A contractor who sprays small and broken fields, terraces and wet ground needs an aircraft that goes where a tractor can't. The product is a battery-powered multirotor spraying drone that carries 10 litres of liquid. Two people bring it to the field in a van. One of them gets it ready, fills it, changes its batteries and flies it, many times a day through the season.

The contractor owns the machines and repairs them in its own workshop with ordinary hand tools. Knocks in the field are normal, so whatever gets hit must be replaceable by itself. The machine works in its own spray mist, in dust, sun and light rain. The liquids are water-based crop chemicals.

Crops differ, so the pilot must be able to set droplet size apart from flow. Anyone standing beside the machine must be able to cut the battery power in one action, with nothing opened first. Getting it from transport to flight, and changing batteries, must need no tools.

| Need | Target or limit |
|---|---|
| Machines a year | 200 |
| Liquid carried | 10 litres, 10 kg |
| Flight while one tank is sprayed out | 12 minutes |
| Total spray flow | adjustable, up to at least 1.5 l/min |
| Lift, for seconds | 1.8 times full weight |
| Loss of one rotor, tank full | controlled landing |
| Width ready to fly | at most 2.5 m |
| Size in the van, with anything it rests on | at most 1.6 x 0.9 m, 0.9 m high |
| Mass with batteries, tank empty | at most 20 kg |
| Hard landing, tank full | 3 times weight, no lasting bend |
| Stubble where it lands | 200 mm, clear of the spray outlets |

## Design

**What the weight asks for**

I size for 28 kg at take-off: 10 kg of liquid and 18 kg of machine. That is 275 N, or 495 N at 1.8 times weight. A hard landing gives 824 N, or 206 N on each of four legs.

**How many rotors**

Six large rotors would hover on less power than eight small ones. But if one of six stops, the rotor opposite must fall to zero thrust to keep lift, tilt and yaw balanced, and nothing is left to steer with. With eight, turning alternately, the remaining seven balance with at most 49 N on any one. Each rotor must give 495 / 8 = 62 N anyway, so eight it is.

The rotor axes lie on a 1,600 mm circle, 612 mm apart. Propellers of 570 mm leave 42 mm between neighbours and make the craft 2,170 mm wide.

**Power for twelve minutes**

Full hover takes 34 N a rotor. Through a 0.255 m² disc that is 257 W of ideal power, or 2.06 kW for eight. At about 52 % overall efficiency the packs give 3.95 kW, which is 89 A at 44.4 V.

Two 22.2 V, 16 Ah packs in series hold 710 Wh, and I use 85 %. Averaged from full to empty tank, power is about three quarters of the full figure: 604 Wh / 2.96 kW = 12 minutes. With the tank kept full it is 9.

At 1.8 times weight the current is 89 x 1.8^1.5 = 215 A. The packs allow 240 A and the plugs 300 A briefly. The 150 A fuse has to ride through those seconds.

Each propeller sits directly on an outrunner motor, with no gearbox to service. If two thirds of the shaft power becomes lift, full hover needs 0.88 N m at 4,170 rpm, against 0.9 rated. The short peak needs 1.6 against 1.8. Full-tank hover therefore has almost no thermal margin, though the load falls as the tank empties. The motor's heating must be worked out before release, and a larger one fitted if needed.

**Folding eight long arms**

Sideways, eight arms would foul each other unless they were stacked on several levels. Folded up, they would stand about 1.15 m above the skids' ground line. So they fold down by 82 degrees, like an umbrella. The price is that the motors then hang 88 mm below the skids, and the craft needs a 92 mm stand for transport. The field landing needs none.

Lift tries to raise each arm: 62 N x 582 mm = 36 N m at the hinge. A lock that carried this would wear and rattle. Instead the hinge lies 23 mm below the arm's axis, and lift presses the arm root against two set screws 38 mm above it, with 950 N in all. The lock pin only stops the arm from dropping. Two springs push it over the root's horns with 7 N, rising to 14 N when two fingers pull it back 6 mm. The horns are level and the pin has flats, so nothing wedges.

Two hub plates 50 mm apart take each arm's moment as in-plane forces of 36 / 0.05 = 720 N. Both are 2 mm aluminium 6061, cut flat by laser, which needs no tool at 200 a year. Milled brackets join them.

The arm is a 30 x 1 mm tube of 7075. At the root's mouth it sees 62 x 528 / 639 = 51 MPa, and the motor end rises 4.5 mm. A 25 mm tube would bend 1.8 times as much. Carbon of the same size would save nearly 0.5 kg over eight arms. I take aluminium because damage shows, and any workshop can saw and drill a spare.

**Blades that give way**

Two hinged blades swing back along the arm for transport, and pull themselves straight in flight. A 32 g blade centred 118 mm from the rotor axis pulls 0.032 x 0.118 x 586² = 1.3 kN at 5,600 rpm. A steel sleeve held in plates above and below takes this in double shear. The blades are moulded in glass-filled nylon, 1,600 of each hand a year, because the aerofoil must repeat from blade to blade.

**Ten litres on the centre line**

The tank hangs under the hub, so the craft stays balanced as it empties. The batteries sit above the hub, away from the liquid, under a dome held by four thumb screws. The tank is rotomoulded polyethylene, hung from eight M5 screws. Its outlet is at the bottom and its filler at the back.

**Flow and droplets set apart**

Pressure nozzles tie droplet size to flow. I use two spinning discs, fed by one diaphragm pump, so disc speed sets the droplets and pump drive sets the flow. A 1.1 mm orifice meters each side: 0.87 l/min at 3 bar. When the craft banks 20 degrees, one disc is 0.47 m above the other. That is 0.05 bar against 0.8 bar of working pressure, about 3 % of flow.

Flinging 0.0145 kg/s off a 60 mm disc at 8,000 rpm takes 0.011 N m; the motor is rated 0.013.

Level booms would put the discs only some 70 mm above the ground. Rising at 23 degrees, they hold the lowest edge at about 245 mm. Each disc's centre lies between the circles of two side rotors.

**Legs**

Two bent hoops of 18 x 1 mm 6061 tube carry the skids. At a hard landing, 206 N acts 128 mm outside the hub clamp: 26.4 N m / 215 mm³ = 123 MPa, with no help counted from the cross tube. The tube yields near 275 MPa. Moulded nylon tees join the tubes, 4,000 halves a year, and a damaged tube can be changed alone.

**Choosing how the rest is made**

Hinge and motor parts are milled or turned from 6061 and anodised. Pins and shafts are hardened stainless steel, ground where they run. The key holder and atomiser bodies are printed in nylon powder, since a few hundred pieces don't justify a mould. Bearings, motor windings, speed controllers, pump, valves, plugs and electronic modules are bought; the two circuit boards are made to our drawing.

**Leads, hoses and the way in**

Motor leads run inside the arm tubes, with slack in the hub for folding. Each speed controller sits in its motor mount, on a cover that comes down after three screws. Boom hoses run inside the booms. A loop key between the packs stands out at the nose, goes in last, and cuts everything with one pull once the rotors have stopped.

Arms are built with their motors, then fixed to the lower plate. Legs, tank, pump and booms follow, then electronics, top plate, batteries, dome and blades. For repair, a blade comes off once its hub's clamp plate is off. An arm comes off at its hinge pin, once its leads are unplugged through the hatch under the battery tray.

**Check against the brief**

- Liquid: met; the tank holds about 11 litres, so 10 leaves air.
- Twelve minutes: to be tested; with 60 W for pump and discs, 604 Wh / 3.02 kW gives 12.0 minutes, with nothing to spare. If it falls short, larger packs are needed.
- Spray flow: 1.7 l/min calculated at 3 bar; to be tested. Droplet control: to be tested.
- Lift of 1.8 times weight: 62 N a rotor, within the drive's short rating; to be tested.
- One rotor lost: thrust suffices at 49 N; most of the motors then exceed their continuous rating until landing, and how long they can must be worked out. Control is to be tested.
- Ready width: met, 2.17 m against 2.5 m.
- Van size: met, about 1.44 x 0.74 m and 0.78 m high, within 1.6 x 0.9 x 0.9 m. The booms don't fold and set the length.
- Mass: estimated at 16.6 kg with the stand. The aluminium structure may bring the craft near 18 kg, which the drives allow for; to be weighed against 20 kg. Above 18 the power sums no longer hold.
- Hard landing: on four legs the hoops hold by calculation, 123 MPa against 275. On one leg, 492 would bend the tube: the frame's help must be worked out, or the wall thickened. Tees, skids, the lower hub plate and the arm locks are to be tested.
- Stubble: met, about 245 mm against 200.
- No tools for set-up and batteries: met; knobs, thumb screws, straps and plugs work by hand.
- Mist, dust, sun and rain: not shown. The hub's sides are open; its circuit boards need coating and sealed plugs, then a spray test.
- One-pull disconnect: missed, because it works only with the rotors stopped. The key's handle ends 216 mm from the craft's middle and the blade tips reach 1,085 mm, so the radio must stop the rotors first. Still to be worked out are a grip beyond the blade tips, what carries it there past the folding arms, and a hold that a hand can break but crop can't. No machine goes out until that is done and breaking the running current with the key has been tested. The model below doesn't have this change yet: its key still sits inside the rotors' ring.
- Volume of 200: suits these processes; not costed.

Weak spots still open, their cures not yet in the model: on level ground the folded motors clear the floor by only 4 mm, so the stand must be taller. Folded blades are held by friction alone and need a strap. When lift or a hand raises an arm, only the springs keep its lock shut; its knobs need a catch. The motors have shielded bearings and varnished windings but no further seal against spray; they need sealed bearings.

design.py (build123d, millimetres) builds the pieces and their assembly, and ends with product, the parts list, where each made piece names the folder of its shop programs. Its other words: bodies: what moves as one, the first standing still; joins: how the copies of a body hold; joints: a tree, each at 0 in the pose drawn; stops: copies that meet at the end of a range; springs: their two ends; cables: drawn only; order: each copy with the way it comes from, and how far; show: about six seconds of the product at work; yearly: how many are made in a year; spec: the ratings, loads, sizes and flows of such a product; drives: what moves each axis; tools: tool points with their payload; balances: it walks, flies, swims or balances. Part 1 of 4:

FILE: design.py
"""Eight-rotor folding crop sprayer with a 10 litre tank, on its transport base."""

import math

from build123d import *


LOW = (Align.CENTER, Align.CENTER, Align.MIN)
HIGH = (Align.CENTER, Align.CENTER, Align.MAX)
CUT = Mode.SUBTRACT
SIDES = (1, -1)
PITCH = {2.5: 0.45, 3: 0.5, 4: 0.7, 5: 0.8, 6: 1}
CLEAR = {2.5: 2.9, 3: 3.4, 4: 4.5, 5: 5.5}
LEAD_IN = 0.4

# Layout. An arm's sizes count x from the middle of the hub and z from the arm's axis.
ARMS = 8
FIRST_ARM = -112.5  # this arm and the next are red, and mark the nose
ARM_Z = 645
MOTOR_R = 800
ARM_D, ARM_WALL = 30, 1
ARM_FROM, ARM_TO = 228, 754
SLEEVE_D = 36

# Hub
PLATE_T = 2
PLATE_GAP = 50
TOP_Z = 19  # underside of the top plate
FLOOR_Z = TOP_Z - PLATE_GAP  # upper face of the lower plate
NOTCH_R, LOBE_W, LOBE_FILLET = 184, 54, 15
TOP_LOBE_R, LOWER_LOBE_R = 232, 209
HATCH = (168, 140)  # under the battery tray
TOP_WINDOW, TOP_WINDOW_AT = (26, 84), 121
DRIVER_HOLE_D = 6.5  # lets a driver reach the screws of the spray board and the tank
LOWER_WINDOW, LOWER_WINDOW_AT = (24, 64), 156
POST_X, POST_Y = 92, 60  # standoffs between the plates
TRAY, TRAY_T = (198, 184), 1.5
TRAY_WINDOW, TRAY_WINDOW_X = (48, 140), 41
CLINCH_HOLE = 4.2

# Dome: three tangent arcs from the crown to the flange, as (radius, degrees)
DOME_ARCS = ((175, 38), (112, 45), (-4, -83))
DOME_WALL, DOME_FLANGE_D, DOME_SCREW_R = 1.9, 336, 160
FERRULE_D, FERRULE_H, FERRULE_HOLE, FERRULE_LIP, THUMB_D, THUMB_H, THUMB_L, THUMB_THREAD = 8, 6, 5.5, 1.5, 12, 8, 13, 4.5  # captive screws

# Hinge bracket and lock
PIVOT_X, PIVOT_Z, PIVOT_D, PIVOT_PLAY, PIN_CHAMFER, PIN_TAP = 218, -23, 6, 0.03, 0.3, 13
FOLD = 82
BRACKET_FROM, BRACKET_TO, BRACKET_W, BRACKET_GAP, BRACKET_ROUND = 175, 228, 52, 38.2, 8
CHEEK_Y = (BRACKET_W + BRACKET_GAP) / 4
WEB_FROM, WEB_TO, WEB_T, WEB_FILLET = 203, 214, 8, 3.5
STOP_X, LEVEL_SCREW_Y, LEVEL_SCREW_L = 216, 8, 12  # lift presses the arm root against two set screws, which are run in until the lock has just its play
LEVEL_SCREW_Z = TOP_Z - WEB_T / 2
CHEEK_WINDOW, CHEEK_WINDOW_AT = (28, 16), (194, -11)
TOP_SCREWS_X, LOWER_SCREWS_X, TAP_DEPTH, LOWER_TAP_DEPTH = (182, 222), (182, 203), 8, 9.5
LOCK_X, LOCK_Z, LOCK_D, LOCK_TRAVEL = 204, 3.5, 6, 6
LOCK_FLATS, LOCK_PLAY, LOCK_SLOT_R = 5, 0.03, 1.3  # the pin lies with a flat on level horns, and is free as soon as the arm is lifted
LOCK_L, LOCK_NECK_D, LOCK_NECK_L = BRACKET_W + 0.6, 3, 1.5
KNOB_D, KNOB_L, KNOB_ROUND = 14, 9, 3
SPRING_D, SPRING_WIRE, SPRING_COILS, SPRING_L, SPRING_FREE = 4, 0.45, 14, 20, 26
SPRING_BORE, SPRING_TAP_L = 4.2, 8
SPRING_SEAT_X = LOCK_X - LOCK_D / 2 - SPRING_L
BUSH_D, BUSH_L, BUSH_FLANGE_D, BUSH_FLANGE_T = 8, 8, 12, 1

# Fold stop, under the lower plate: its tongues bear in the bracket's cheeks, and the keel of the hanging arm lies on its buffer
BUFFER_D, BUFFER_H, BUFFER_STUD, BUFFER_LEVER, BUFFER_SEAT_FROM = 16, 10, 6, 26, 13  # the lever counts from the pivot
STOP_FROM, STOP_WALL_X, STOP_FOOT_T, STOP_W, STOP_RIB, STOP_H, STOP_FILLET = 177, 201, 3, 38, (3, 15), 27, 4.5
TONGUE_X, TONGUE_T, TONGUE_H, TONGUE_PLAY = 210, 4, 2.2, 0.5

# Arm root
ROOT_BLOCK_TO, ROOT_TO, ROOT_WAY_D, ROOT_LUG_R = 232, 272, 26, 7
HORN_X, HORN_R, HORN_FILLET = 200, 1.5, 4.5  # the horns catch under the lock pin
LEDGE_Z = LOCK_Z - LOCK_FLATS / 2 - LOCK_PLAY
FORK_W, FORK_TO, FORK_Z, FORK_FILLET = 20, 224, -7, 4.5  # open between the bushes, where the leads bend
KEEL_W, KEEL_Z, KEEL_FILLET = 12, -28, 4.5
PINCH_X, PINCH_Z = (252, 266), -23.5
SLIT_W, SLIT_SAW_D, SLIT_AT = 1.5, 50, (251, -38.5)
CROSS_PIN_D, CROSS_PIN_L, ROOT_PIN_X = 3, 35, 259  # a spring pin at each end of the tube keeps the motor upright

# Motor mount; x counts from the motor's axis
MOUNT_D, MOUNT_H, MOUNT_WALL = 84, 23, 1.5
SEAT_Z, SEAT_D, DECK_T = -1.5, 78, 2.5
CRADLE_FROM, CRADLE_TO, NECK_FILLET, NECK_Z, NECK_SLOPE = -93, -50, 12, -18.5, 30
EAR_X, EAR_Y, EAR_R, EAR_T, EAR_FILLET, FLANGE_FILLET = (-88, -62), 20.5, 4.5, 6, 2.4, 5.5
CAP_GAP, CAP_TO, CAP_SPOT_D, CAP_SPOT_Z = 1, -43, 6.5, 6.5
MOUNT_PIN_X = -75
WAY_D, WAY_Z, BUSH_LONG = 10, -9.5, 6  # for the leads
VENTS, VENT_FIRST_X, VENT_PITCH, VENT_W, VENT_L, VENT_Z = 6, -14, 8, 3.2, 14, -13
COVER_T, COVER_SCREW_R, COVER_ANGLES, COVER_BOSS_R, COVER_TAP = 1, 37, (0, 135, -135), 4.5, 9
ESC, ESC_AT, ESC_SOCKET_Z, PHASE_PITCH, ESC_POLE = (28, 50, 12), (2, 5), 5, 8, 5  # with 3.5 mm bullet sockets

# Motor, a 6215 outrunner
MOTOR_SCREW_R, AIR_HOLES, AIR_HOLE_R, AIR_HOLE_D = 16, 6, 27, WAY_D
BASE_D, BASE_T, BASE_HUB_D, BASE_HUB_H, STATOR_STOP_D = 68, 2.5, 42, 7, 26
TUBE_D, TUBE_BORE, GLUE_GAP = 22, 14, 0.04
BEARING_BORE, BEARING_D, BEARING_W, BEARING_RACE = 8, 16, 5, 10.6  # 688
LOWER_BEARING_Z, UPPER_BEARING_Z, WAVE_H, WAVE_SQUEEZE, SHIM_T = 0.5, 31.5, 0.6, 0.2, 1
LOWER_SEAT_D, SHAFT_D = BEARING_D - 0.01, BEARING_BORE - 0.02  # N7; the shaft slides through the inner rings by hand, on retaining compound
STATOR_D, STATOR_Z, STATOR_H, COIL_END, SLOTS, POLES, AIR_GAP = 62, 12, 15, 4, 24, 28, 0.4
BELL_D, BELL_BORE, BELL_FROM, BELL_SHOULDER_Z, BELL_ROUND, BELL_SLOPE = 72, 69.4, 4, 36.5, 3, 4
CEILING_Z = UPPER_BEARING_Z + BEARING_W + SHIM_T
MAGNET_STOP_Z, MAGNET_STOP_D = STATOR_Z + STATOR_H + 1, 68
BOSS_D, BOSS_Z = 28, 43
GROOVES, GROOVE_Z, GROOVE_PITCH, GROOVE_W, GROOVE_DEEP = 7, 7, 3.3, 1.5, 0.3
BELL_SEAM_Z, BELL_SEAM_W, BELL_SEAM_DEEP = 30.5, 1, 0.6
SHAFT_END_Z, SHAFT_HEAD_D, SHAFT_HEAD_H, SHAFT_PRESS = -2, 11, 1.5, 0.03
CLIP_T, CLIP_GROOVE_D, CLIP_GROOVE_W = 0.8, 7.6, 0.9  # DIN 471

# Propeller
PROP_R, BLADE_X = 285, 25
BLADE_PIN_D, BLADE_PIN_PLAY, BLADE_PIN_L, BLADE_PIN_BORE, BLADE_PIN_SEAT = 8, 0.03, 14.5, 4.2, 1.5  # a sleeve, held in hub and yoke
BLADE_POSE = {(0, 0): 6, (1, 0): -9, (2, 0): 10}
BLADE_ROOT_W, BLADE_SHANK, BLADE_SHANK_T, BLADE_BORE, BLADE_DRAFT = 22, 14, 4.5, BLADE_PIN_D + 0.2, 1
BLADE_EYE_D, BLADE_ROOT_T = 17, 8  # the eye bears 1.3 kN at 5600 rpm
HUB_T, HUB_W, HUB_FILLET, HUB_SCREW_X, HUB_RECESS = 6, 17, 6, 9.5, 2
BRIDGE, BRIDGE_R = (27, 16), 2
WASHER_D, WASHER_BORE, WASHER_T, SPRING_GAP = 16, 8.4, 1.6, 0.6  # for M8
BRIDGE_H = WASHER_T + BLADE_ROOT_T + SPRING_GAP
YOKE_T, YOKE_MIDDLE, YOKE_CHAMFER, YOKE_SCREW_BORE, YOKE_SCREW_SEAT, YOKE_EYE_D = 6, 20, 1, 6.5, 3.4, 7
# From the pivot: distance, leading edge, trailing edge, thickness, degrees of pitch
BLADE_ROWS = [(8, 9.5, -9.5, 4.2, 0), (15, 10.5, -11.5, 4.4, 2), (24, 13, -16, 4.5, 12), (36, 17, -23, 4.4, 19), (50, 20, -27, 4.2, 20),
              (68, 21, -28, 4, 17), (95, 20, -27, 3.6, 13.5), (130, 18, -24, 3.2, 10.5), (165, 15, -21, 2.8, 8.5), (200, 11, -18, 2.3, 7),
              (228, 6.5, -16, 2, 6.5), (246, 2, -14.5, 1.7, 6), (255, -2.5, -13.5, 1.5, 6), (PROP_R - BLADE_X, -7, -12.5, 1.2, 6)]
NACA = {0.5: 0.2969, 1: -0.126, 2: -0.3516, 3: 0.2843, 4: -0.1036}  # the four-digit thickness law, as power of the chord: factor
CAMBER, TRAILING_EDGE = 0.04, 0.8  # the thinnest edge that the mould fills

# Landing gear
GEAR_D, GEAR_WALL = 18, 1
HOOP_Y, HOOP_BEND_R, SPLAY = 120, 60, 7
SKID_X, SKID_Z, SKID_L = 228, 108, 490
FOAM_D, FOAM_BORE, FOAM_L = 32, 17.6, 102
RAIL_Z, CROSS_Y = 287, -22
RAIL_X = SKID_X - (RAIL_Z - SKID_Z) * math.tan(math.radians(SPLAY))
SADDLE, SADDLE_ROUND, SADDLE_GAP, SADDLE_SCREW, SADDLE_X = (38, 14, 12), 3, 0.5, 14, 100
HOOP_Z = ARM_Z + FLOOR_Z - PLATE_T - SADDLE[2]
TEE_WALL, TEE_RUN, TEE_BRANCH, TEE_FLOOR, TEE_GAP, DRAFT = 3, 20, 36, 12, 0.5, 3
TEE_BOSS_AT, TEE_BOSS_D, TEE_HEAD_H, TEE_PILOT_H, TEE_CLEAR, TEE_PILOT = 15.5, 9, 5, 11.5, 3.9, 2.9

# Tank; z counts from its top. Below the shoulder, arcs as (radius, degrees)
TANK_Z, TANK_R, TANK_SHOULDER, TANK_BELT, TANK_WALL = 584, 175, 50, 4, 3
TANK_ARCS = ((85, 50), (230, 34))
TANK_FRONT, TANK_CROWN_R, TANK_ROUND = 137, 1500, 10
NECK_D, NECK_PITCH, NECK_L, NECK_CHAMFER, NECK_SPIGOT_D, NECK_BORE = 54, 3, 17, 1.8, 48, 43
TANK_BOTTOM = -170
SUMP_Z = TANK_BOTTOM - NECK_L
FILLER_Y, FILLER_Z, FILLER_TILT, FILLER_D, FILLER_L, FILLER_ROUND = 223, 18, 45, 66, 100, 6  # at the back
SIDE_HANGER, END_HANGER, HANGER_D, HANGER_WALL = (114, 33), (56, 100), 10, 2  # close to the stiff shoulder
RIVET_NUT_D, RIVET_NUT_HEAD_T = 7, 1
TANK_SEAL_D, TANK_SEAL_T, TANK_SEAL_GAP = 10, 1, 0.8  # under each nut's head
HANGER_L = ARM_Z + FLOOR_Z - PLATE_T - TANK_Z - TANK_SEAL_GAP - RIVET_NUT_HEAD_T
LID_D, LID_DEEP, LID_CHAMFER, LID_RELIEF_D, LID_RELIEF_W, GASKET_T = 62, 14, 2, 55, 5, 2
LID_RIM = 5  # the plain end of a lid, below its grip
SUMP_GRIP, FILLER_GRIP = (LID_D, 12, 10, 1.5), (74, 8, 18, 5.5)  # diameter, flutes, their diameter and depth
SUMP_FLOOR, FILLER_FLOOR, LID_VENT_D = 7, 3, 6
PORT_D, PORT_PITCH = 13.16, 1.337  # G1/4
ELBOW_H, ELBOW_REACH = 15.5, 23.5

# Pump, its hoses and the booms
PUMP_X, PUMP_Z, PUMP_D = 48, 330, 50  # where the ports cross the axis
PUMP_FACE, PUMP_END, PUMP_HEAD, SWITCH_SCREW_Y, SWITCH_EAR_T = 27, 120, -18, 18.5, 2.5
PUMP_FEET_X, PUMP_FOOT_Y, PUMP_FOOT_T, PUMP_PORT = (47, 103), 32, 5, 36
PUMP_SEAM, HEAD_SEAMS_X, END_CAP_X, PUMP_DRAIN, PUMP_DRAIN_AT = 0.8, (-12, 13), 110, (10, 5), (20, -6)
SWITCH, SWITCH_GROOVES_X, SWITCH_HOLES_X = (23, 30, 36), (-27, -30.5, -34), (-23, -36.5)
BEARER = (78, 14)
COUPLING_L, HOSE_D, SUCTION_D, HOSE_WALL, HOSE_IN = 34, 6, 8, 1, 12
Y_AT, Y_L, Y_SPREAD = (121, -92, 268), 38, 6.5
BOOM_D, BOOM_WALL, BOOM_Y, BOOM_RISE, BOOM_DROP = 14, 1, 10, 23, 28
BOOM_FROM, BOOM_TO, BOOM_HOLE_AT, BOOM_HOLE_D = -38, 474, 55, 6
HOSE_BESIDE, HOSE_BELOW, HOSE_TIES_X = 8, 10, (0, -125)  # the left hose follows the cross tube
LEADS_OFF, LEG_TIES_Z, CABLE_TIE_W, CABLE_TIE_T, CABLE_TIE_HEAD = 10.5, (520, 360), 2.5, 1, (5, 4.7, 3.6)
KNUCKLE, KNUCKLE_LUG_W, KNUCKLE_LUG_H, KNUCKLE_WALL, KNUCKLE_CHAMFER = (26, 22), 12, 8, 3, 4

# Atomiser; z counts from the boom's axis
ATOMISER_AT, ATOMISER_D, HEAD_L, HEAD_WALL, HEAD_LUG_W, HEAD_LUG_Z, TIP_SCREW_Y = 466, 32, 16, 3.5, 18, 14.5, -4
BODY_TOP, SPINNER_Z, BODY_FLOOR, HEAD_FLANGE_T, BODY_SCREW_Y, BODY_EAR_D, BODY_EAR_H = -34, -88, 2, 5, 19, 7, 11
SPIGOT_L, SPIGOT_BORE, TAB_ROOM_Z, DRAIN_D = 6, 22, -31, 2
O_RING_BORE, O_RING_CORD, O_RING_GROOVE_W, O_RING_Z = 25, 2, 2.7, BODY_TOP - 3
SPINNER_D, SPINNER_L, SPINNER_SHAFT, SPINNER_SHAFT_L, SPINNER_BOSS, SPINNER_BOSS_H = 27.7, 47, 3.17, 14, 10, 2  # size 395
SPINNER_SCREW_Y, SPINNER_TAB, SPINNER_TAB_H = 8, 9, 5
SHROUD_D, SHROUD_Z, SHROUD_T, PRINT_PLAY = 64, -95, 2, 0.2
FEED_X, FEED_Z, FEED_TILT, FEED_D, FEED_L, FEED_PILOT, VALVE_L = 18, -91, 45, 13, 13, 5.2, 20  # the jet leaves here, aimed at the disc's hub
ORIFICE_D, ORIFICE_L = 1.1, 1.5  # meters each side: 0.4 l/min at 0.8 bar, 0.87 l/min at the pump's 3 bar
DISC_D, DISC_TOP, DISC_Z, DISC_T, DISC_HUB_D, DISC_NOSE_D, DISC_NOSE_Z, DISC_BORE = 60, -92.5, -99, 2, 16, 7, -106, 3.1
TROUGH_D, TROUGH_DEEP = 25, 1.5  # spreads the jet all round
TEETH, DISC_GROOVE_DEEP, TOOTH_GAP_D, TOOTH_H = 36, 0.5, 5, 1.2  # a groove leads the liquid to each tooth
DISC_SCREW_Z, DISC_SCREW_L = -96, 6
LEAD_HOLE_D, LEAD_HOLE_Z, LEAD_SEAL_X, LEAD_SEAL_L, SPINNER_LEAD_D, TAPPING_PILOT, TAPPING_CLEAR, TAPPING_HEAD = 6, -23, 5, 6, 1.3, 2.4, 3.2, 6.6

# Supply and control
PACK, PACK_GAP, PAD_T, STRAP_Y, STRAP_W, STRAP_T = (74, 180, 65), 8, 1, 45, 20, 1.2
STRAP_X = PACK_GAP / 2 + PACK[0]
PACK_STOP_FROM, PACK_STOP_H, PACK_STOP_WALL, PACK_STOP_SCREWS_Y, FENCE, FENCE_PLAY = 16, 36, 1.5, (22, 62), (52, 4), 0.5
SOCKET_X, SOCKET_Y, SOCKET, SOCKET_SCREW, SOCKET_POLE, SOCKET_DEEP, SOCKET_FLANGE_T, PLUG_TOP = 50, -114, (28, 14), 19, 7, 10, 6, 24  # QS8
KEY_Y, KEY_Z, KEY_HANDLE, KEY_HANDLE_BAR = -168, -10, (40, 26), 7  # the loop key stands out between the two red arms
HOLDER, HOLDER_FRONT_T, HOLDER_CHEEK_T, HOLDER_SCREW = (52, 44, 40), 4, 3, (24, -140)
MAIN_LEAD_D = 7  # 6 AWG
BOARD_R, BOARD_T, BOARD_SCREW, BOARD_HOLE, BOARD_LIFT, BRANCH_R = 76, 2, 30, 3.2, 6, 66
INLET_X, INLET_Y, INLET_H, AUX_X, BRANCH_POLE, AUX_POLE = 11, -49, 12, 66, 3.6, 2.5  # M6 bolt terminals, XT60 branches, XT30 for the regulators
INLET_W, INLET_ROWS, INLET_PITCH, INLET_HOLE = 13, 5, 2.54, 1.5  # each terminal is pressed in with a square field of pins
FEED_PLUG_X, SIGNAL_Y, OUTLET_Y, PUMP_PLUG_X, ATOMISER_PLUG_X = 36, -20, 20, 9, 24  # on the spray board
DECK, DECK_LIFT, PILOT = 70, 15, (48, 48, 14)
DRIVER, DRIVER_T, DRIVER_Y, DRIVER_SCREW = (84, 52), 1.6, 113, (37, 21)
REGULATOR, REGULATOR_X = (34, 52, 14), 116
POWER_MODULE = (26, 40, 11)
FUSE_HOLDER, FUSE_STUD, FUSE_SCREW, FUSE_Y = (58, 26, 17), 15, 24, -103  # MIDI, studs 30 apart
FUSE_WINDOW = (44, 26)  # in the top plate, for the fuse's nuts and the fuse
RECEIVER, RECEIVER_Y = (44, 24, 12), 114
LAMP, LAMP_Y = (26, 10, 22), 176  # hangs under the top plate at the tail and shines over the filler cap
MAST_H, PUCK_D, PUCK_H = 78, 50, 14
COMPASS_D, COMPASS_L, COMPASS_OFF, COMPASS_Z, COMPASS_TIE_PITCH = 14, 32, 14, 210, 18  # behind the rear left leg, half a metre from the main leads

# Base
BASE_HALF, CORNER_ARM, CORNER_W, CORNER_H, CORNER_PAD = 246, 156, 38, 30, 92
BASE_TOP = SKID_Z - FOAM_D / 2
ROD_D, ROD_IN, ROD_DROP, FOOT_IN, FOOT_NECK_D, FOOT_D, TIE_W = 10, 25, 14, 32, 42, 62, 25


def sin(degrees):
    return math.sin(math.radians(degrees))


def cos(degrees):
    return math.cos(math.radians(degrees))


def corners(x, y):
    return [(a * x, b * y) for a in SIDES for b in SIDES]


def facing(point, way):
    """A place at that point, with its z along that way."""
    return Plane(point, z_dir=way).location


def half_section(points):
    """The half section of a turned piece, from (radius, z)."""
    with BuildSketch(Plane.XZ) as section:
        Polygon(*points, align=None)
    return section.sketch


def rims(part, diameter):
    """The round edges of that diameter."""
    return [e for e in part.edges().filter_by(GeomType.CIRCLE) if abs(2 * e.radius - diameter) < 0.001]


def tube(diameter, wall, length):
    with BuildPart() as piece:
        Cylinder(diameter / 2, length, align=LOW)
        Cylinder(diameter / 2 - wall, length, align=LOW, mode=CUT)
    return piece.part


def potted(size):
    """A bought module in its case, standing on z = 0."""
    with BuildPart() as piece:
        Box(*size, align=LOW)
        fillet(piece.edges().filter_by(Axis.Z), 3)
        chamfer(piece.edges().group_by(Axis.Z)[-1], 0.8)
    return piece.part


# ---------------------------------------------------------------- hub

ARM_ANGLES = [FIRST_ARM + k * 360 / ARMS for k in range(ARMS)]
DOME_SCREWS = [(DOME_SCREW_R * cos(a), DOME_SCREW_R * sin(a)) for a in range(0, 360, 90)]
SOCKET_SCREWS = [(s * SOCKET_X + t * SOCKET_SCREW, SOCKET_Y) for s in SIDES for t in SIDES]
SADDLE_SCREWS = [(x, y + s * SADDLE_SCREW) for x, y in corners(SADDLE_X, HOOP_Y) for s in SIDES]
DRIVER_SCREWS = [(x, DRIVER_Y + y) for x, y in corners(*DRIVER_SCREW)]
BOARD_SCREWS = corners(BOARD_SCREW, BOARD_SCREW)
FUSE_SCREWS = [(s * FUSE_SCREW, FUSE_Y) for s in SIDES]
HOLDER_SCREWS = [(s * HOLDER_SCREW[0], HOLDER_SCREW[1]) for s in SIDES]
PACK_STOP_SCREWS = [(0, s * y) for s in SIDES for y in PACK_STOP_SCREWS_Y]
HANGERS = corners(*SIDE_HANGER) + corners(*END_HANGER)


def star(lobe_r):
    """A hub plate's outline, with a lobe for each arm."""
    with BuildSketch() as outline:
        RegularPolygon(NOTCH_R, ARMS, major_radius=False, rotation=FIRST_ARM)
        with PolarLocations(lobe_r - 20, ARMS, FIRST_ARM):
            Rectangle(40, LOBE_W)
            Rectangle(40, LOBE_W, align=(Align.MAX, Align.CENTER))
        fillet([v for v in outline.vertices() if math.hypot(v.X, v.Y) < lobe_r], LOBE_FILLET)
        fillet([v for v in outline.vertices() if math.hypot(v.X, v.Y) > lobe_r], 3)
    return outline.sketch


def make_top_plate():
    with BuildPart() as plate:
        extrude(star(TOP_LOBE_R), PLATE_T)
        with BuildSketch():
            RectangleRounded(*HATCH, 10)
            with PolarLocations(TOP_WINDOW_AT, 2):
                RectangleRounded(*TOP_WINDOW, 8)
            with PolarLocations(0, ARMS, FIRST_ARM), Locations([(x, s * CHEEK_Y) for x in TOP_SCREWS_X for s in SIDES]):
                Circle(CLEAR[3] / 2)
            with Locations(corners(POST_X, POST_Y) + SOCKET_SCREWS + HOLDER_SCREWS):
                Circle(CLEAR[3] / 2)
            with Locations(DOME_SCREWS):
                Circle(CLINCH_HOLE / 2)
            with Locations(DRIVER_SCREWS + corners(*END_HANGER)):
                Circle(DRIVER_HOLE_D / 2)
            with Locations((SOCKET_X, SOCKET_Y), (-SOCKET_X, SOCKET_Y)):
                RectangleRounded(SOCKET[0] + 0.8, SOCKET[1] + 0.8, 2)
            with Locations((0, FUSE_Y)):
                RectangleRounded(*FUSE_WINDOW, 6)
        extrude(amount=PLATE_T, mode=CUT)
    return plate.part


def make_lower_plate():
    with BuildPart() as plate:
        extrude(star(LOWER_LOBE_R), PLATE_T)
        with BuildSketch():
            with PolarLocations(LOWER_WINDOW_AT, 4):
                RectangleRounded(*LOWER_WINDOW, 8)
            with PolarLocations(0, ARMS, FIRST_ARM), Locations([(x, s * CHEEK_Y) for x in LOWER_SCREWS_X for s in SIDES]):
                Circle(CLEAR[3] / 2)
            with Locations(corners(POST_X, POST_Y) + FUSE_SCREWS):
                Circle(CLEAR[3] / 2)
            with Locations(SADDLE_SCREWS):
                Circle(CLEAR[4] / 2)
            with Locations(HANGERS):
                Circle(CLEAR[5] / 2)
            with Locations(BOARD_SCREWS + DRIVER_SCREWS):
                Circle(CLINCH_HOLE / 2)
        extrude(amount=PLATE_T, mode=CUT)
    return plate.part


def make_battery_tray():
    with BuildPart() as tray:
        with BuildSketch():
            RectangleRounded(*TRAY, 22)
            with Locations((TRAY_WINDOW_X, 0), (-TRAY_WINDOW_X, 0)):
                RectangleRounded(*TRAY_WINDOW, 10, mode=CUT)
            with Locations(corners(STRAP_X + 1.2, STRAP_Y)):
                SlotOverall(STRAP_W + 6, 3, rotation=90, mode=CUT)
            with Locations(corners(POST_X, POST_Y) + PACK_STOP_SCREWS + [(0, 0)]):
                Circle(CLEAR[3] / 2, mode=CUT)
        extrude(amount=TRAY_T)
    return tray.part


def make_controller_deck():
    with BuildPart() as deck:
        with BuildSketch():
            RectangleRounded(DECK, DECK, 5)
            with Locations(BOARD_SCREWS):
                Circle(CLEAR[3] / 2, mode=CUT)
        extrude(amount=TRAY_T)
    return deck.part


def dome_section(inset, reach):
    """All that lies under the dome's skin, inset by so much, out to that radius."""
    turned, high = 0, DOME_WALL
    for radius, angle in DOME_ARCS:
        high += radius * (cos(turned) - cos(turned + angle))
        turned += angle
    with BuildSketch(Plane.XZ) as section:
        with BuildLine():
            at, way = Vector(0, high - inset), Vector(1, 0)
            for radius, angle in DOME_ARCS:
                arc = JernArc(at, way, abs(radius - inset), -angle)
                at, way = arc @ 1, arc % 1
            Polyline(at, (reach, at.Y), (reach, -10), (0, -10), (0, high - inset))
        make_face()
    return section.sketch


def make_dome():
    with BuildPart() as dome:
        revolve(dome_section(0, DOME_FLANGE_D / 2), Axis.Z)
        revolve(dome_section(DOME_WALL, DOME_FLANGE_D), Axis.Z, mode=CUT)
        with Locations(DOME_SCREWS):
            Cylinder(FERRULE_HOLE / 2, 4 * DOME_WALL, mode=CUT)
    return dome.part


def make_distribution_board():
    with BuildPart() as board:
        with BuildSketch():
            RegularPolygon(BOARD_R, ARMS, major_radius=False, rotation=FIRST_ARM)
            with Locations(BOARD_SCREWS):
                Circle(BOARD_HOLE / 2, mode=CUT)
            with Locations([(s * INLET_X, INLET_Y) for s in SIDES]), GridLocations(INLET_PITCH, INLET_PITCH, INLET_ROWS, INLET_ROWS):
                Circle(INLET_HOLE / 2, mode=CUT)
        extrude(amount=BOARD_T)
    return board.part


def make_spray_board():
    with BuildPart() as board:
        with BuildSketch():
            Rectangle(*DRIVER)
            with Locations(corners(*DRIVER_SCREW)):
                Circle(BOARD_HOLE / 2, mode=CUT)
        extrude(amount=DRIVER_T)
    return board.part


# ---------------------------------------------------------------- arm hinge


def bracket_side():
    """A cheek of the hinge bracket, as (x, z)."""
    with BuildSketch() as side:
        with Locations((BRACKET_FROM, FLOOR_Z)):
            Rectangle(BRACKET_TO - BRACKET_FROM, PLATE_GAP, align=Align.MIN)
        fillet(side.vertices().group_by(Axis.X)[-1].sort_by(Axis.Y)[0], BRACKET_ROUND)
        with Locations(CHEEK_WINDOW_AT):
            RectangleRounded(*CHEEK_WINDOW, 4, mode=CUT)
        with Locations((LOCK_X - LOCK_TRAVEL / 2, LOCK_Z)):
            RectangleRounded(LOCK_TRAVEL + LOCK_D, LOCK_FLATS + 2 * LOCK_PLAY, LOCK_SLOT_R, mode=CUT)
    return side.sketch


def bracket_notches():
    """What is open before and behind the web, seen from above."""
    with BuildSketch() as notches:
        with Locations((WEB_TO + 20, 0), (WEB_FROM - 20, 0)):
            RectangleRounded(40, BRACKET_GAP, WEB_FILLET)
    return notches.sketch


def make_hinge_bracket():
    with BuildPart() as bracket:
        extrude(Plane.XZ * bracket_side(), BRACKET_W / 2, both=True)
        with Locations((PIVOT_X, 0, TOP_Z - WEB_T)):
            Box(120, BRACKET_GAP, PLATE_GAP, align=HIGH, mode=CUT)
        extrude(bracket_notches(), TOP_Z, mode=CUT)
        with Locations((TONGUE_X, 0, FLOOR_Z)):
            Box(TONGUE_T + TONGUE_PLAY, BRACKET_W, TONGUE_H + TONGUE_PLAY, align=(Align.MIN, Align.CENTER, Align.MIN), mode=CUT)
        with Locations(facing((PIVOT_X, 0, PIVOT_Z), (0, 1, 0))):
            Cylinder(PIVOT_D / 2, BRACKET_W, mode=CUT)
        with Locations([(x, s * CHEEK_Y, TOP_Z) for x in TOP_SCREWS_X for s in SIDES]):
            Cylinder(3 / 2, TAP_DEPTH, align=HIGH, mode=CUT)
        with Locations([(x, s * CHEEK_Y, FLOOR_Z) for x in LOWER_SCREWS_X for s in SIDES]):
            Cylinder(3 / 2, LOWER_TAP_DEPTH, align=LOW, mode=CUT)
        with Locations([facing((BRACKET_FROM, s * CHEEK_Y, LOCK_Z), (1, 0, 0)) for s in SIDES]):
            Cylinder(SPRING_BORE / 2, LOCK_X - LOCK_TRAVEL - BRACKET_FROM, align=LOW, mode=CUT)
            Cylinder(5 / 2, SPRING_TAP_L, align=LOW, mode=CUT)
        with Locations([facing((WEB_FROM, s * LEVEL_SCREW_Y, LEVEL_SCREW_Z), (1, 0, 0)) for s in SIDES]):
            Cylinder(4 / 2, WEB_TO - WEB_FROM, align=LOW, mode=CUT)
    return bracket.part


STOP_TOP = FLOOR_Z - PLATE_T
BUFFER = Pos(PIVOT_X, 0, PIVOT_Z) * Rot(0, FOLD, 0) * Pos(BUFFER_LEVER, 0, KEEL_Z - PIVOT_Z - BUFFER_H)  # its seat, square to the hanging keel


def stop_plan():
    """The fold stop seen from below: a rail under each cheek, and a wall between them."""
    with BuildSketch() as plan:
        with Locations((STOP_FROM, 0)):
            Rectangle(TONGUE_X + TONGUE_T - STOP_FROM, BRACKET_W, align=(Align.MIN, Align.CENTER))
        with Locations((STOP_WALL_X - 20, 0)):
            RectangleRounded(40, STOP_W - 2 * STOP_RIB[0], STOP_FILLET, mode=CUT)
        with Locations((LOWER_LOBE_R + 20, 0)):
            RectangleRounded(40, STOP_W, STOP_FILLET, mode=CUT)
    return plan.sketch


def make_fold_stop():
    with BuildPart() as stop:
        with Locations((STOP_FROM, 0, STOP_TOP)):
            Box(BRACKET_TO - STOP_FROM, BRACKET_W, STOP_FOOT_T, align=(Align.MIN, Align.CENTER, Align.MAX))
            Box(BRACKET_TO - STOP_FROM, STOP_W, STOP_RIB[1], align=(Align.MIN, Align.CENTER, Align.MAX))
        with Locations((STOP_WALL_X, 0, STOP_TOP)):
            Box(BRACKET_TO - STOP_WALL_X, STOP_W, STOP_H, align=(Align.MIN, Align.CENTER, Align.MAX))
        with Locations((TONGUE_X, 0, STOP_TOP)):
            Box(TONGUE_T, BRACKET_W, TONGUE_H, align=(Align.MIN, Align.CENTER, Align.MIN))
        extrude(stop_plan(), -2 * PLATE_GAP, mode=Mode.INTERSECT)
        with Locations([(x, s * CHEEK_Y, STOP_TOP) for x in LOWER_SCREWS_X for s in SIDES]):
            Cylinder(CLEAR[3] / 2, STOP_FOOT_T, align=HIGH, mode=CUT)
        with Locations(BUFFER):
            Cylinder(4 / 2, 2 * BUFFER_STUD, align=HIGH, mode=CUT)
            with Locations((BUFFER_SEAT_FROM - BUFFER_LEVER, 0)):
                Box(STOP_H, BRACKET_W, BUFFER_H, align=(Align.MIN, Align.CENTER, Align.MIN), mode=CUT)
    return stop.part


def make_fold_buffer():
    with BuildPart() as buffer:
        Cylinder(BUFFER_D / 2, BUFFER_H, align=LOW)
        fillet(buffer.edges().group_by(Axis.Z)[-1], 1.5)
        Cylinder(4 / 2, BUFFER_STUD, align=HIGH)
    return buffer.part


def root_side():
    """The arm root's block with its horns, as (x, z)."""
    with BuildSketch() as side:
        with BuildLine():
            CenterArc((HORN_X + HORN_R, LEDGE_Z - HORN_R), HORN_R, 90, 180)
            CenterArc((PIVOT_X, PIVOT_Z), ROOT_LUG_R, 180, 120)
            Line((ROOT_BLOCK_TO, KEEL_Z), (ROOT_BLOCK_TO, LEDGE_Z))
        make_hull()
        with Locations((STOP_X, 0)):
            Rectangle(ROOT_BLOCK_TO - STOP_X, SLEEVE_D / 2, align=Align.MIN)
        fillet(side.vertices().sort_by_distance((STOP_X, LEDGE_Z, 0))[0], HORN_FILLET)
    return side.sketch


def root_fork():
    """The gap between the two bushes, seen from below."""
    with BuildSketch() as fork:
        with Locations((FORK_TO - 20, 0)):
            RectangleRounded(40, FORK_W, FORK_FILLET)
    return fork.sketch


def root_sleeve():
    """The sleeve with its keel, as (y, z)."""
    with BuildSketch() as end:
        Circle(SLEEVE_D / 2)
        Rectangle(KEEL_W, -KEEL_Z, align=(Align.CENTER, Align.MAX))
        levels = end.vertices().filter_by_position(Axis.Y, KEEL_Z, -1).group_by(Axis.Y)
        fillet(levels[1], KEEL_FILLET)
        fillet(end.vertices().group_by(Axis.Y)[0], 1)
    return end.sketch


def make_arm_root():
    with BuildPart() as root:
        extrude(Plane.XZ * root_side(), SLEEVE_D / 2, both=True)
        extrude(Plane.YZ.offset(ROOT_BLOCK_TO) * root_sleeve(), ROOT_TO - ROOT_BLOCK_TO)
        with Locations(facing((ROOT_TO, 0, 0), (1, 0, 0))):
            Cylinder(ARM_D / 2, ROOT_TO - ARM_FROM, align=HIGH, mode=CUT)
            Cylinder(ROOT_WAY_D / 2, ROOT_TO - BRACKET_FROM, align=HIGH, mode=CUT)
            Cone(ARM_D / 2, ARM_D / 2 + LEAD_IN, LEAD_IN, align=HIGH, mode=CUT)
        with Locations(facing((PIVOT_X, 0, PIVOT_Z), (0, 1, 0))):
            Cylinder(BUSH_D / 2, SLEEVE_D, mode=CUT)
        chamfer(rims(root.part, BUSH_D), LEAD_IN)
        extrude(Plane.XY.offset(FORK_Z) * root_fork(), KEEL_Z, mode=CUT)
        with Locations(facing((ROOT_PIN_X, 0, 0), (0, 1, 0))):
            Cylinder(CROSS_PIN_D / 2, SLEEVE_D, mode=CUT)
        with BuildSketch(Plane.XZ):
            with Locations((SLIT_AT[0] + 20, SLIT_AT[1])):
                SlotCenterToCenter(40, SLIT_SAW_D)
        extrude(amount=SLIT_W / 2, both=True, mode=CUT)
        with Locations([facing((x, 0, PINCH_Z), (0, 1, 0)) for x in PINCH_X]):
            Cylinder(CLEAR[3] / 2, KEEL_W, align=LOW, mode=CUT)
            Cylinder(3 / 2, KEEL_W, align=HIGH, mode=CUT)
    return root.part


def make_hinge_pin():
    with BuildPart() as pin:
        Cylinder((PIVOT_D - PIVOT_PLAY) / 2, BRACKET_W)
        chamfer(pin.edges().filter_by(GeomType.CIRCLE), PIN_CHAMFER)
        with Locations([facing((0, 0, s * BRACKET_W / 2), (0, 0, s)) for s in SIDES]):
            Cylinder(4 / 2, PIN_TAP, align=HIGH, mode=CUT)
    return pin.part


def make_lock_pin():
    end = LOCK_L / 2 + KNOB_L
    half = [(LOCK_D / 2, LOCK_L / 2), (LOCK_NECK_D / 2, LOCK_L / 2), (LOCK_NECK_D / 2, LOCK_L / 2 + LOCK_NECK_L), (2, LOCK_L / 2 + LOCK_NECK_L), (2, end - 0.5), (1.5, end), (0, end)]
    with BuildPart() as pin:
        revolve(half_section([(r, -z) for r, z in reversed(half)] + half), Axis.Z)
        Box(2 * LOCK_D, LOCK_FLATS, 2 * end, mode=Mode.INTERSECT)
    return pin.part


def make_lock_knob():
    with BuildPart() as knob:
        Cylinder(KNOB_D / 2, KNOB_L, align=LOW)
        fillet(knob.edges().group_by(Axis.Z)[-1], KNOB_ROUND)
        Cylinder(4 / 2, KNOB_L, align=LOW, mode=CUT)
    return knob.part


def make_lock_spring():
    # Drawn as the tube that its coils fill
    return tube(SPRING_D, SPRING_WIRE, SPRING_L)


TUBE_PINS = [(ROOT_PIN_X - ARM_FROM, (1, 0, 0)), (MOTOR_R + MOUNT_PIN_X - ARM_FROM, (0, 1, 0))]  # level at the root, upright at the mount


def make_arm_tube():
    with BuildPart() as arm:
        add(tube(ARM_D, ARM_WALL, ARM_TO - ARM_FROM))
        with Locations([facing((0, 0, z), along) for z, along in TUBE_PINS]):
            Cylinder(CROSS_PIN_D / 2, ARM_D, mode=CUT)
    return arm.part


# ---------------------------------------------------------------- motor mount

COVER_SCREWS = [(COVER_SCREW_R * cos(a), COVER_SCREW_R * sin(a)) for a in COVER_ANGLES]
EAR_SCREWS = [(x, s * EAR_Y) for x in EAR_X for s in SIDES]
MOTOR_SCREWS = [(MOTOR_SCREW_R * cos(a), MOTOR_SCREW_R * sin(a)) for a in range(45, 360, 90)]
AIR_WAYS = [(AIR_HOLE_R * cos(a), AIR_HOLE_R * sin(a)) for a in range(0, 360, 360 // AIR_HOLES)]
VENTS_X = [VENT_FIRST_X + k * VENT_PITCH for k in range(VENTS)]


def clamp_section(flange):
    """Both halves of the tube clamp as one, as (y, z), with flanges that reach so high."""
    with BuildSketch() as end:
        Circle(SLEEVE_D / 2)
        Rectangle(2 * (EAR_Y + EAR_R), 2 * flange)
        fillet([v for v in end.vertices() if abs(v.X) < EAR_Y], FLANGE_FILLET)
    return end.sketch


def clamp_plan(to):
    """The tube clamp with its four ears, seen from above."""
    with BuildSketch() as plan:
        with Locations((CRADLE_FROM - 10, 0)):
            Rectangle(to - CRADLE_FROM + 10, SLEEVE_D, align=(Align.MIN, Align.CENTER))
        with Locations([(x, 0) for x in EAR_X]):
            SlotCenterToCenter(2 * EAR_Y, 2 * EAR_R, rotation=90)
        fillet([v for v in plan.vertices() if abs(abs(v.Y) - SLEEVE_D / 2) < 0.01 and CRADLE_FROM - 9 < v.X < to - 1], EAR_FILLET)
    return plan.sketch


def mount_plan():
    """The cup with its neck, seen from above."""
    with BuildSketch() as plan:
        Circle(MOUNT_D / 2)
        Rectangle(-CRADLE_TO, SLEEVE_D, align=(Align.MAX, Align.CENTER))
        fillet(plan.vertices().group_by(Axis.X)[1], NECK_FILLET)
    return plan.sketch


def mount_room():
    """The room for the motor controller, with bosses for the cover's screws."""
    with BuildSketch() as room:
        Circle(MOUNT_D / 2 - MOUNT_WALL)
        with Locations(COVER_SCREWS):
            Circle(COVER_BOSS_R, mode=CUT)
        fillet([v for v in room.vertices() if min(math.dist((v.X, v.Y), p) for p in COVER_SCREWS) < COVER_BOSS_R + 0.01 and math.hypot(v.X, v.Y) > MOUNT_D / 2 - MOUNT_WALL - 0.01], 4.5)
    return room.sketch


def make_motor_mount():
    with BuildPart() as mount:
        extrude(Plane.YZ.offset(CRADLE_FROM) * clamp_section(EAR_T), CRADLE_TO - CRADLE_FROM)
        extrude(clamp_plan(CRADLE_TO), -MOUNT_H, mode=Mode.INTERSECT)
        extrude(mount_plan(), -MOUNT_H)
        with BuildSketch(Plane.XZ):
            Polygon((CRADLE_TO, NECK_Z), (CRADLE_TO, -MOUNT_H), (CRADLE_TO + (MOUNT_H + NECK_Z) * cos(NECK_SLOPE) / sin(NECK_SLOPE), -MOUNT_H), align=None)
        extrude(amount=MOUNT_D / 2, both=True, mode=CUT)
        with Locations(facing((CRADLE_FROM, 0, 0), (1, 0, 0))):
            Cylinder(ARM_D / 2, ARM_TO - MOTOR_R - CRADLE_FROM, align=LOW, mode=CUT)
        with Locations(facing((CRADLE_FROM, 0, WAY_Z), (1, 0, 0))):
            Cylinder(WAY_D / 2, -CRADLE_FROM, align=LOW, mode=CUT)
        extrude(Plane.XY.offset(SEAT_Z - DECK_T) * mount_room(), -MOUNT_H, mode=CUT)
        Cylinder(SEAT_D / 2, -SEAT_Z, align=HIGH, mode=CUT)
        Cylinder(TUBE_D / 2, MOUNT_H, align=HIGH, mode=CUT)
        with Locations(MOTOR_SCREWS):
            Cylinder(CLEAR[4] / 2, MOUNT_H, align=HIGH, mode=CUT)
        with Locations(AIR_WAYS):
            Cylinder(AIR_HOLE_D / 2, MOUNT_H, align=HIGH, mode=CUT)
        with Locations(EAR_SCREWS):
            Cylinder(3 / 2, MOUNT_H, align=HIGH, mode=CUT)
        with Locations((MOUNT_PIN_X, 0)):
            Cylinder(CROSS_PIN_D / 2, MOUNT_H, align=HIGH, mode=CUT)
        with Locations([(x, y, -MOUNT_H) for x, y in COVER_SCREWS]):
            Cylinder(3 / 2, COVER_TAP, align=LOW, mode=CUT)
        with BuildSketch(Plane.XZ):
            with Locations([(x, VENT_Z) for x in VENTS_X]):
                SlotOverall(VENT_L, VENT_W, rotation=90)
        extrude(amount=MOUNT_D / 2, both=True, mode=CUT)
    return mount.part


def make_mount_cap():
    with BuildPart() as cap:
        extrude(Plane.YZ.offset(CRADLE_FROM) * clamp_section(CAP_GAP + EAR_T), CAP_TO - CRADLE_FROM)
        extrude(Plane.XY.offset(CAP_GAP) * clamp_plan(CAP_TO), SLEEVE_D, mode=Mode.INTERSECT)
        with Locations(facing((CRADLE_FROM, 0, 0), (1, 0, 0))):
            Cylinder(ARM_D / 2, ARM_TO - MOTOR_R - CRADLE_FROM + 1, align=LOW, mode=CUT)
        with Locations([(x, y, CAP_SPOT_Z) for x, y in EAR_SCREWS]):
            Cylinder(CAP_SPOT_D / 2, SLEEVE_D, align=LOW, mode=CUT)
            Cylinder(CLEAR[3] / 2, SLEEVE_D, mode=CUT)
        with Locations((MOUNT_PIN_X, 0)):
            Cylinder(CROSS_PIN_D / 2, SLEEVE_D, align=LOW, mode=CUT)
    return cap.part


def make_mount_cover():
    with BuildPart() as cover:
        with BuildSketch():
            Circle(MOUNT_D / 2)
            with Locations(COVER_SCREWS):
                Circle(CLEAR[3] / 2, mode=CUT)
            with Locations((AIR_HOLE_R, 0), (-AIR_HOLE_R, 0)):
                SlotOverall(30, 6, rotation=90, mode=CUT)  # lets spray and rain run out
        extrude(amount=COVER_T)
    return cover.part


def make_speed_controller():
    """Sockets for the supply and the throttle lead face the arm; those of the three phases are in one end."""
    with BuildPart() as controller:
        add(potted(ESC))
        with Locations([facing((-ESC[0] / 2, s * ESC_POLE - ESC_AT[1], ESC_SOCKET_Z), (1, 0, 0)) for s in SIDES] + [facing((n * PHASE_PITCH, -ESC[1] / 2, ESC_SOCKET_Z), (0, 1, 0)) for n in (-1, 0, 1)]):
            Cylinder(3.5 / 2, 8, align=LOW, mode=CUT)
        with Locations((-ESC[0] / 2, -ESC_AT[1], ESC[2] - 3)):
            Box(8, 5, 2.5, mode=CUT)
    return controller.part


# ---------------------------------------------------------------- motor and propeller

STATOR_SEAT_D = TUBE_D - GLUE_GAP
UPPER_SEAT_Z = UPPER_BEARING_Z - WAVE_H
BASE_TOP_Z = UPPER_BEARING_Z + BEARING_W
HUB_SCREWS = [(s * HUB_SCREW_X, 0) for s in SIDES]
BLADE_BOLTS = [(s * BLADE_X, 0) for s in SIDES]


def make_motor_base():
    with BuildPart() as base:
        with Locations((0, 0, -DECK_T)):
            Cylinder(STATOR_SEAT_D / 2, BASE_TOP_Z + DECK_T, align=LOW)  # spigot below, stator seat above
        chamfer(rims(base.part, STATOR_SEAT_D), LEAD_IN)
        Cylinder(BASE_D / 2, BASE_T, align=LOW)
        Cylinder(BASE_HUB_D / 2, BASE_HUB_H, align=LOW)
        Cylinder(STATOR_STOP_D / 2, STATOR_Z, align=LOW)
        Cylinder(TUBE_BORE / 2, 2 * BASE_TOP_Z, mode=CUT)
        with Locations((0, 0, LOWER_BEARING_Z + BEARING_W)):
            Cylinder(LOWER_SEAT_D / 2, BASE_TOP_Z, align=HIGH, mode=CUT)
        with Locations((0, 0, UPPER_SEAT_Z)):
            Cylinder(BEARING_D / 2, BASE_TOP_Z, align=LOW, mode=CUT)
        mouths = ShapeList(rims(base.part, BEARING_D) + rims(base.part, LOWER_SEAT_D)).sort_by(Axis.Z)
        chamfer([mouths[0], mouths[-1]], LEAD_IN)
        with Locations(MOTOR_SCREWS):
            Cylinder(4 / 2, BASE_HUB_H, align=LOW, mode=CUT)
        with Locations(AIR_WAYS):
            Cylinder(AIR_HOLE_D / 2, BASE_T, align=LOW, mode=CUT)
    return base.part


CROWN_R, CROWN_Z = BELL_D / 2 - BELL_ROUND * (1 - sin(BELL_SLOPE)), BELL_SHOULDER_Z + BELL_ROUND * cos(BELL_SLOPE)  # where the shoulder runs into the top


def bell_top(radius):
    """The height of the bell's shallow cone, which sheds spray."""
    return CROWN_Z + (CROWN_R - radius) * sin(BELL_SLOPE) / cos(BELL_SLOPE)


def make_motor_bell():
    # With its magnets and shaft it is balanced to G6.3, by epoxy putty inside its rim
    with BuildPart() as bell:
        revolve(half_section([(0, BELL_FROM), (BELL_D / 2, BELL_FROM), (BELL_D / 2, bell_top(BELL_D / 2)), (0, bell_top(0))]), Axis.Z)
        fillet(ShapeList(rims(bell.part, BELL_D)).sort_by(Axis.Z)[-1], BELL_ROUND)
        with Locations((0, 0, BELL_FROM)):
            Cylinder(BOSS_D / 2, BOSS_Z - BELL_FROM, align=LOW)
            Cylinder(BELL_BORE / 2, MAGNET_STOP_Z - BELL_FROM, align=LOW, mode=CUT)
            Cylinder(MAGNET_STOP_D / 2, CEILING_Z - BELL_FROM, align=LOW, mode=CUT)
        Cylinder(BEARING_BORE / 2, BOSS_Z, align=LOW, mode=CUT)
        chamfer(ShapeList(rims(bell.part, BEARING_BORE)).sort_by(Axis.Z)[-1], LEAD_IN)
        with BuildSketch(Plane.XZ):
            with Locations([(BELL_D / 2 - GROOVE_DEEP, GROOVE_Z + k * GROOVE_PITCH) for k in range(GROOVES)]):
                Rectangle(1, GROOVE_W, align=Align.MIN)
            with Locations((BELL_D / 2 - BELL_SEAM_DEEP, BELL_SEAM_Z)):
                Rectangle(1, BELL_SEAM_W, align=Align.MIN)
        revolve(axis=Axis.Z, mode=CUT)
        with Locations(HUB_SCREWS):
            Cylinder(3 / 2, BOSS_Z, align=LOW, mode=CUT)
    return bell.part

def make_motor_shaft():
    with BuildPart() as shaft:
        with Locations((0, 0, SHAFT_END_Z)):
            Cylinder(SHAFT_D / 2, BOSS_Z - SHAFT_END_Z, align=LOW)
        with Locations((0, 0, CEILING_Z)):
            Cylinder((BEARING_BORE + SHAFT_PRESS) / 2, BOSS_Z - CEILING_Z, align=LOW)
        with Locations((0, 0, BOSS_Z)):
            Cylinder((SHAFT_HEAD_D - GLUE_GAP) / 2, SHAFT_HEAD_H, align=LOW)  # holds the bell down and centres the blade hub
        ends = shaft.edges().filter_by(GeomType.CIRCLE).sort_by(Axis.Z)
        chamfer([ends[0], ends[-1]], LEAD_IN)
        with Locations((0, 0, LOWER_BEARING_Z - CLIP_T)):
            add(tube(BEARING_D, (BEARING_D - CLIP_GROOVE_D) / 2, CLIP_GROOVE_W), mode=CUT)
    return shaft.part


def make_stator():
    """Wound stack; origin at the stack's lower face."""
    with BuildPart() as stator:
        with BuildSketch():
            Circle(STATOR_D / 2)
            Circle(TUBE_D / 2, mode=CUT)
            with PolarLocations(STATOR_D / 2, SLOTS, 180 / SLOTS):
                Rectangle(3, 1.6, mode=CUT)
        extrude(amount=STATOR_H)
        with BuildSketch(Plane.XY.offset(-COIL_END)):
            with PolarLocations(25, SLOTS):
                Rectangle(9, 5)  # coils
        extrude(amount=STATOR_H + 2 * COIL_END)
    return stator.part


def make_magnet_ring():
    """Back iron and magnets; origin at its upper face."""
    with BuildPart() as ring:
        with BuildSketch():
            Circle((BELL_BORE - 2 * GLUE_GAP) / 2)
            Circle(STATOR_D / 2 + AIR_GAP, mode=CUT)
            with PolarLocations(STATOR_D / 2 + AIR_GAP, POLES, 180 / POLES):
                Rectangle(3.6, 1.2, mode=CUT)
        extrude(amount=-STATOR_H - 2)
    return ring.part


def hub_plan(middle):
    """A bar between the blade bolts, with a round middle."""
    with BuildSketch() as plan:
        SlotCenterToCenter(2 * BLADE_X, HUB_W)
        Circle(middle / 2)
        fillet([v for v in plan.vertices() if abs(v.X) < middle / 2 and abs(v.Y) > 1], HUB_FILLET)
    return plan.sketch


def make_blade_hub():
    with BuildPart() as hub:
        extrude(hub_plan(BOSS_D), HUB_T)
        with BuildSketch(Plane.XY.offset(HUB_T)):
            RectangleRounded(*BRIDGE, BRIDGE_R)  # its corners stop the folded blades
        extrude(amount=BRIDGE_H)
        Cylinder(SHAFT_HEAD_D / 2, HUB_RECESS, align=LOW, mode=CUT)
        Cylinder(YOKE_EYE_D / 2, HUB_T + BRIDGE_H, align=LOW, mode=CUT)
        with Locations(HUB_SCREWS):
            Cylinder(CLEAR[3] / 2, HUB_T + BRIDGE_H, align=LOW, mode=CUT)
        with Locations((0, 0, HUB_T)), Locations(BLADE_BOLTS):
            Cylinder(BLADE_PIN_D / 2, BLADE_PIN_SEAT, align=HIGH, mode=CUT)
            Cylinder(4 / 2, HUB_T, align=HIGH, mode=CUT)
    return hub.part


def make_blade_yoke():
    with BuildPart() as yoke:
        extrude(hub_plan(YOKE_MIDDLE), YOKE_T)
        chamfer(yoke.edges().group_by(Axis.Z)[-1], YOKE_CHAMFER)
        with Locations((0, 0, YOKE_T)):
            Hole(YOKE_EYE_D / 2)
            with Locations(HUB_SCREWS):
                CounterBoreHole(CLEAR[3] / 2, YOKE_SCREW_BORE / 2, YOKE_T - YOKE_SCREW_SEAT)
            with Locations(BLADE_BOLTS):
                Hole(BLADE_PIN_D / 2)
    return yoke.part


def make_blade_sleeve():
    """Takes the blade's pull in double shear; the bolt only holds it down."""
    with BuildPart() as sleeve:
        Cylinder((BLADE_PIN_D - BLADE_PIN_PLAY) / 2, BLADE_PIN_L, align=LOW)
        chamfer(sleeve.edges().filter_by(GeomType.CIRCLE), PIN_CHAMFER)
        Cylinder(BLADE_PIN_BORE / 2, BLADE_PIN_L, align=LOW, mode=CUT)
    return sleeve.part


def aerofoil(x, lead, trail, thick, pitch):
    """A cambered NACA section."""
    points = []
    for t in range(90, 450, 15):
        back = (1 - cos(t)) / 2
        y = lead - (lead - trail) * back
        half = math.hypot(5 * thick * sum(factor * back ** power for power, factor in NACA.items()), TRAILING_EDGE / 2 * back) if t % 180 else 0
        camber = CAMBER * (lead - trail) * sin(t) ** 2 * min(pitch / 6, 1)
        points.append((x, y, y * math.tan(math.radians(pitch)) + camber + math.copysign(half, sin(t))))
    return Wire([Edge.make_spline(points, periodic=True, parameters=list(range(len(points) + 1)))])


def blade_loft():
    return Solid.make_loft([aerofoil(*row) for row in BLADE_ROWS])


def make_blade_ccw():
    """Turns anticlockwise seen from above."""
    # Blades are weighed and paired within 0.05 g, and each pair is balanced on its hub
    with BuildPart() as blade:
        with BuildSketch() as root:
            Circle(BLADE_ROOT_W / 2)
            Rectangle(BLADE_SHANK, BLADE_ROOT_W, align=(Align.MIN, Align.CENTER))
            fillet(root.vertices().group_by(Axis.X)[-1], 2)
        extrude(amount=BLADE_SHANK_T / 2, both=True, taper=BLADE_DRAFT)
        with BuildSketch():
            Circle(BLADE_EYE_D / 2)
        extrude(amount=BLADE_ROOT_T / 2, both=True, taper=BLADE_DRAFT)
        add(blade_loft())
        Cylinder(BLADE_BORE / 2, BLADE_ROOT_T, mode=CUT)
    return blade.part


def make_blade_cw():
    return mirror(make_blade_ccw(), Plane.XZ)


# ---------------------------------------------------------------- landing gear

HOOP_TURN = 90 - SPLAY
HOOP_FOOT = (SKID_X - TEE_FLOOR * sin(SPLAY), SKID_Z + TEE_FLOOR * cos(SPLAY))
HOOP_LEG = (HOOP_Z - HOOP_BEND_R * (1 - cos(HOOP_TURN)) - HOOP_FOOT[1]) / cos(SPLAY)
HOOP_BAR = 2 * (HOOP_FOOT[0] - HOOP_LEG * sin(SPLAY) - HOOP_BEND_R * sin(HOOP_TURN))
RAIL_L = 2 * (HOOP_Y - TEE_FLOOR)
CROSS_L = 2 * (RAIL_X - TEE_FLOOR)


def leg_x(z):
    return SKID_X - (z - SKID_Z) * math.tan(math.radians(SPLAY))


def make_leg_hoop():
    foot, way = Vector(-HOOP_FOOT[0], 0, HOOP_FOOT[1]), Vector(sin(SPLAY), 0, cos(SPLAY))
    with BuildPart() as hoop:
        with BuildLine(Plane.XZ):
            leg = PolarLine((foot.X, foot.Z), HOOP_LEG, HOOP_TURN)
            bend = JernArc(leg @ 1, leg % 1, HOOP_BEND_R, -HOOP_TURN)
            bar = PolarLine(bend @ 1, HOOP_BAR, 0)
            bend = JernArc(bar @ 1, bar % 1, HOOP_BEND_R, -HOOP_TURN)
            PolarLine(bend @ 1, HOOP_LEG, -HOOP_TURN)
        with BuildSketch(Plane(foot, z_dir=way)):
            Circle(GEAR_D / 2)
            Circle(GEAR_D / 2 - GEAR_WALL, mode=CUT)
        sweep()
    return hoop.part


def make_skid():
    return tube(GEAR_D, GEAR_WALL, SKID_L)


def make_side_rail():
    return tube(GEAR_D, GEAR_WALL, RAIL_L)


def make_cross_tube():
    return tube(GEAR_D, GEAR_WALL, CROSS_L)


def make_skid_sleeve():
    return tube(FOAM_D, (FOAM_D - FOAM_BORE) / 2, FOAM_L)


def saddle(hole):
    """Half of a tube clamp; the tube lies along y at z = 0."""
    with BuildPart() as half:
        with BuildSketch(Plane.XY.offset(SADDLE_GAP)):
            RectangleRounded(SADDLE[0], SADDLE[1], SADDLE_ROUND)
            with Locations((SADDLE_SCREW, 0), (-SADDLE_SCREW, 0)):
                Circle(hole / 2, mode=CUT)
        extrude(amount=SADDLE[2] - SADDLE_GAP)
        Cylinder(GEAR_D / 2, SADDLE[1], rotation=(90, 0, 0), mode=CUT)
    return half.part


def make_saddle():
    return saddle(CLEAR[4])


def make_saddle_cap():
    return saddle(4)


def tee_outside():
    """A tee half before it is hollowed: the run lies along x, the branch along y."""
    r = GEAR_D / 2 + TEE_WALL
    with BuildPart() as tee:
        Cylinder(r, 2 * TEE_RUN, rotation=(0, 90, 0))
        Cylinder(r - 0.2, TEE_BRANCH, rotation=(-90, 0, 0), align=LOW)
        with BuildSketch():
            Polygon((-TEE_BOSS_AT, 0), (TEE_BOSS_AT, 0), (TEE_BOSS_AT, TEE_BOSS_AT), (-TEE_BOSS_AT, TEE_BOSS_AT), align=None)
        extrude(amount=TEE_WALL)
        for x, high in ((TEE_BOSS_AT, TEE_HEAD_H), (-TEE_BOSS_AT, TEE_PILOT_H)):
            with Locations((x, TEE_BOSS_AT)):
                Cone(TEE_BOSS_D / 2 - 0.1, TEE_BOSS_D / 2 - 0.1 - high * sin(DRAFT), high, align=LOW)
        with BuildSketch(Plane.XY.offset(TEE_GAP)):
            with Locations((0, TEE_BRANCH)):
                Rectangle(2 * TEE_RUN, 2 * TEE_BRANCH, align=(Align.CENTER, Align.MAX))
        extrude(amount=GEAR_D, taper=DRAFT, mode=Mode.INTERSECT)
    return tee.part


def make_tee_half():
    with BuildPart() as tee:
        add(tee_outside())
        Cylinder(GEAR_D / 2, 3 * TEE_RUN, rotation=(0, 90, 0), mode=CUT)
        with BuildPart(mode=CUT):
            Cylinder(GEAR_D / 2, 2 * TEE_BRANCH, rotation=(-90, 0, 0), align=LOW)
            split(bisect_by=Plane((0, TEE_FLOOR, GEAR_D / 2), z_dir=(0, cos(DRAFT), -sin(DRAFT))))
        Cylinder(GEAR_D / 2 - GEAR_WALL, TEE_BRANCH, rotation=(-90, 0, 0), align=LOW, mode=CUT)  # leaves a ledge for the tube's end
        for x, hole in ((TEE_BOSS_AT, TEE_CLEAR), (-TEE_BOSS_AT, TEE_PILOT)):
            with Locations((x, TEE_BOSS_AT)):
                Cylinder(hole / 2, GEAR_D, align=LOW, mode=CUT)
    return tee.part


# ---------------------------------------------------------------- tank

FILLER_WAY = (0, sin(FILLER_TILT), cos(FILLER_TILT))
FILLER = Pos(0, FILLER_Y, FILLER_Z) * Rot(-FILLER_TILT, 0, 0)
NECKS = [Pos(0, 0, TANK_BOTTOM) * Rot(180, 0, 0), FILLER * Pos(0, 0, -NECK_L)]
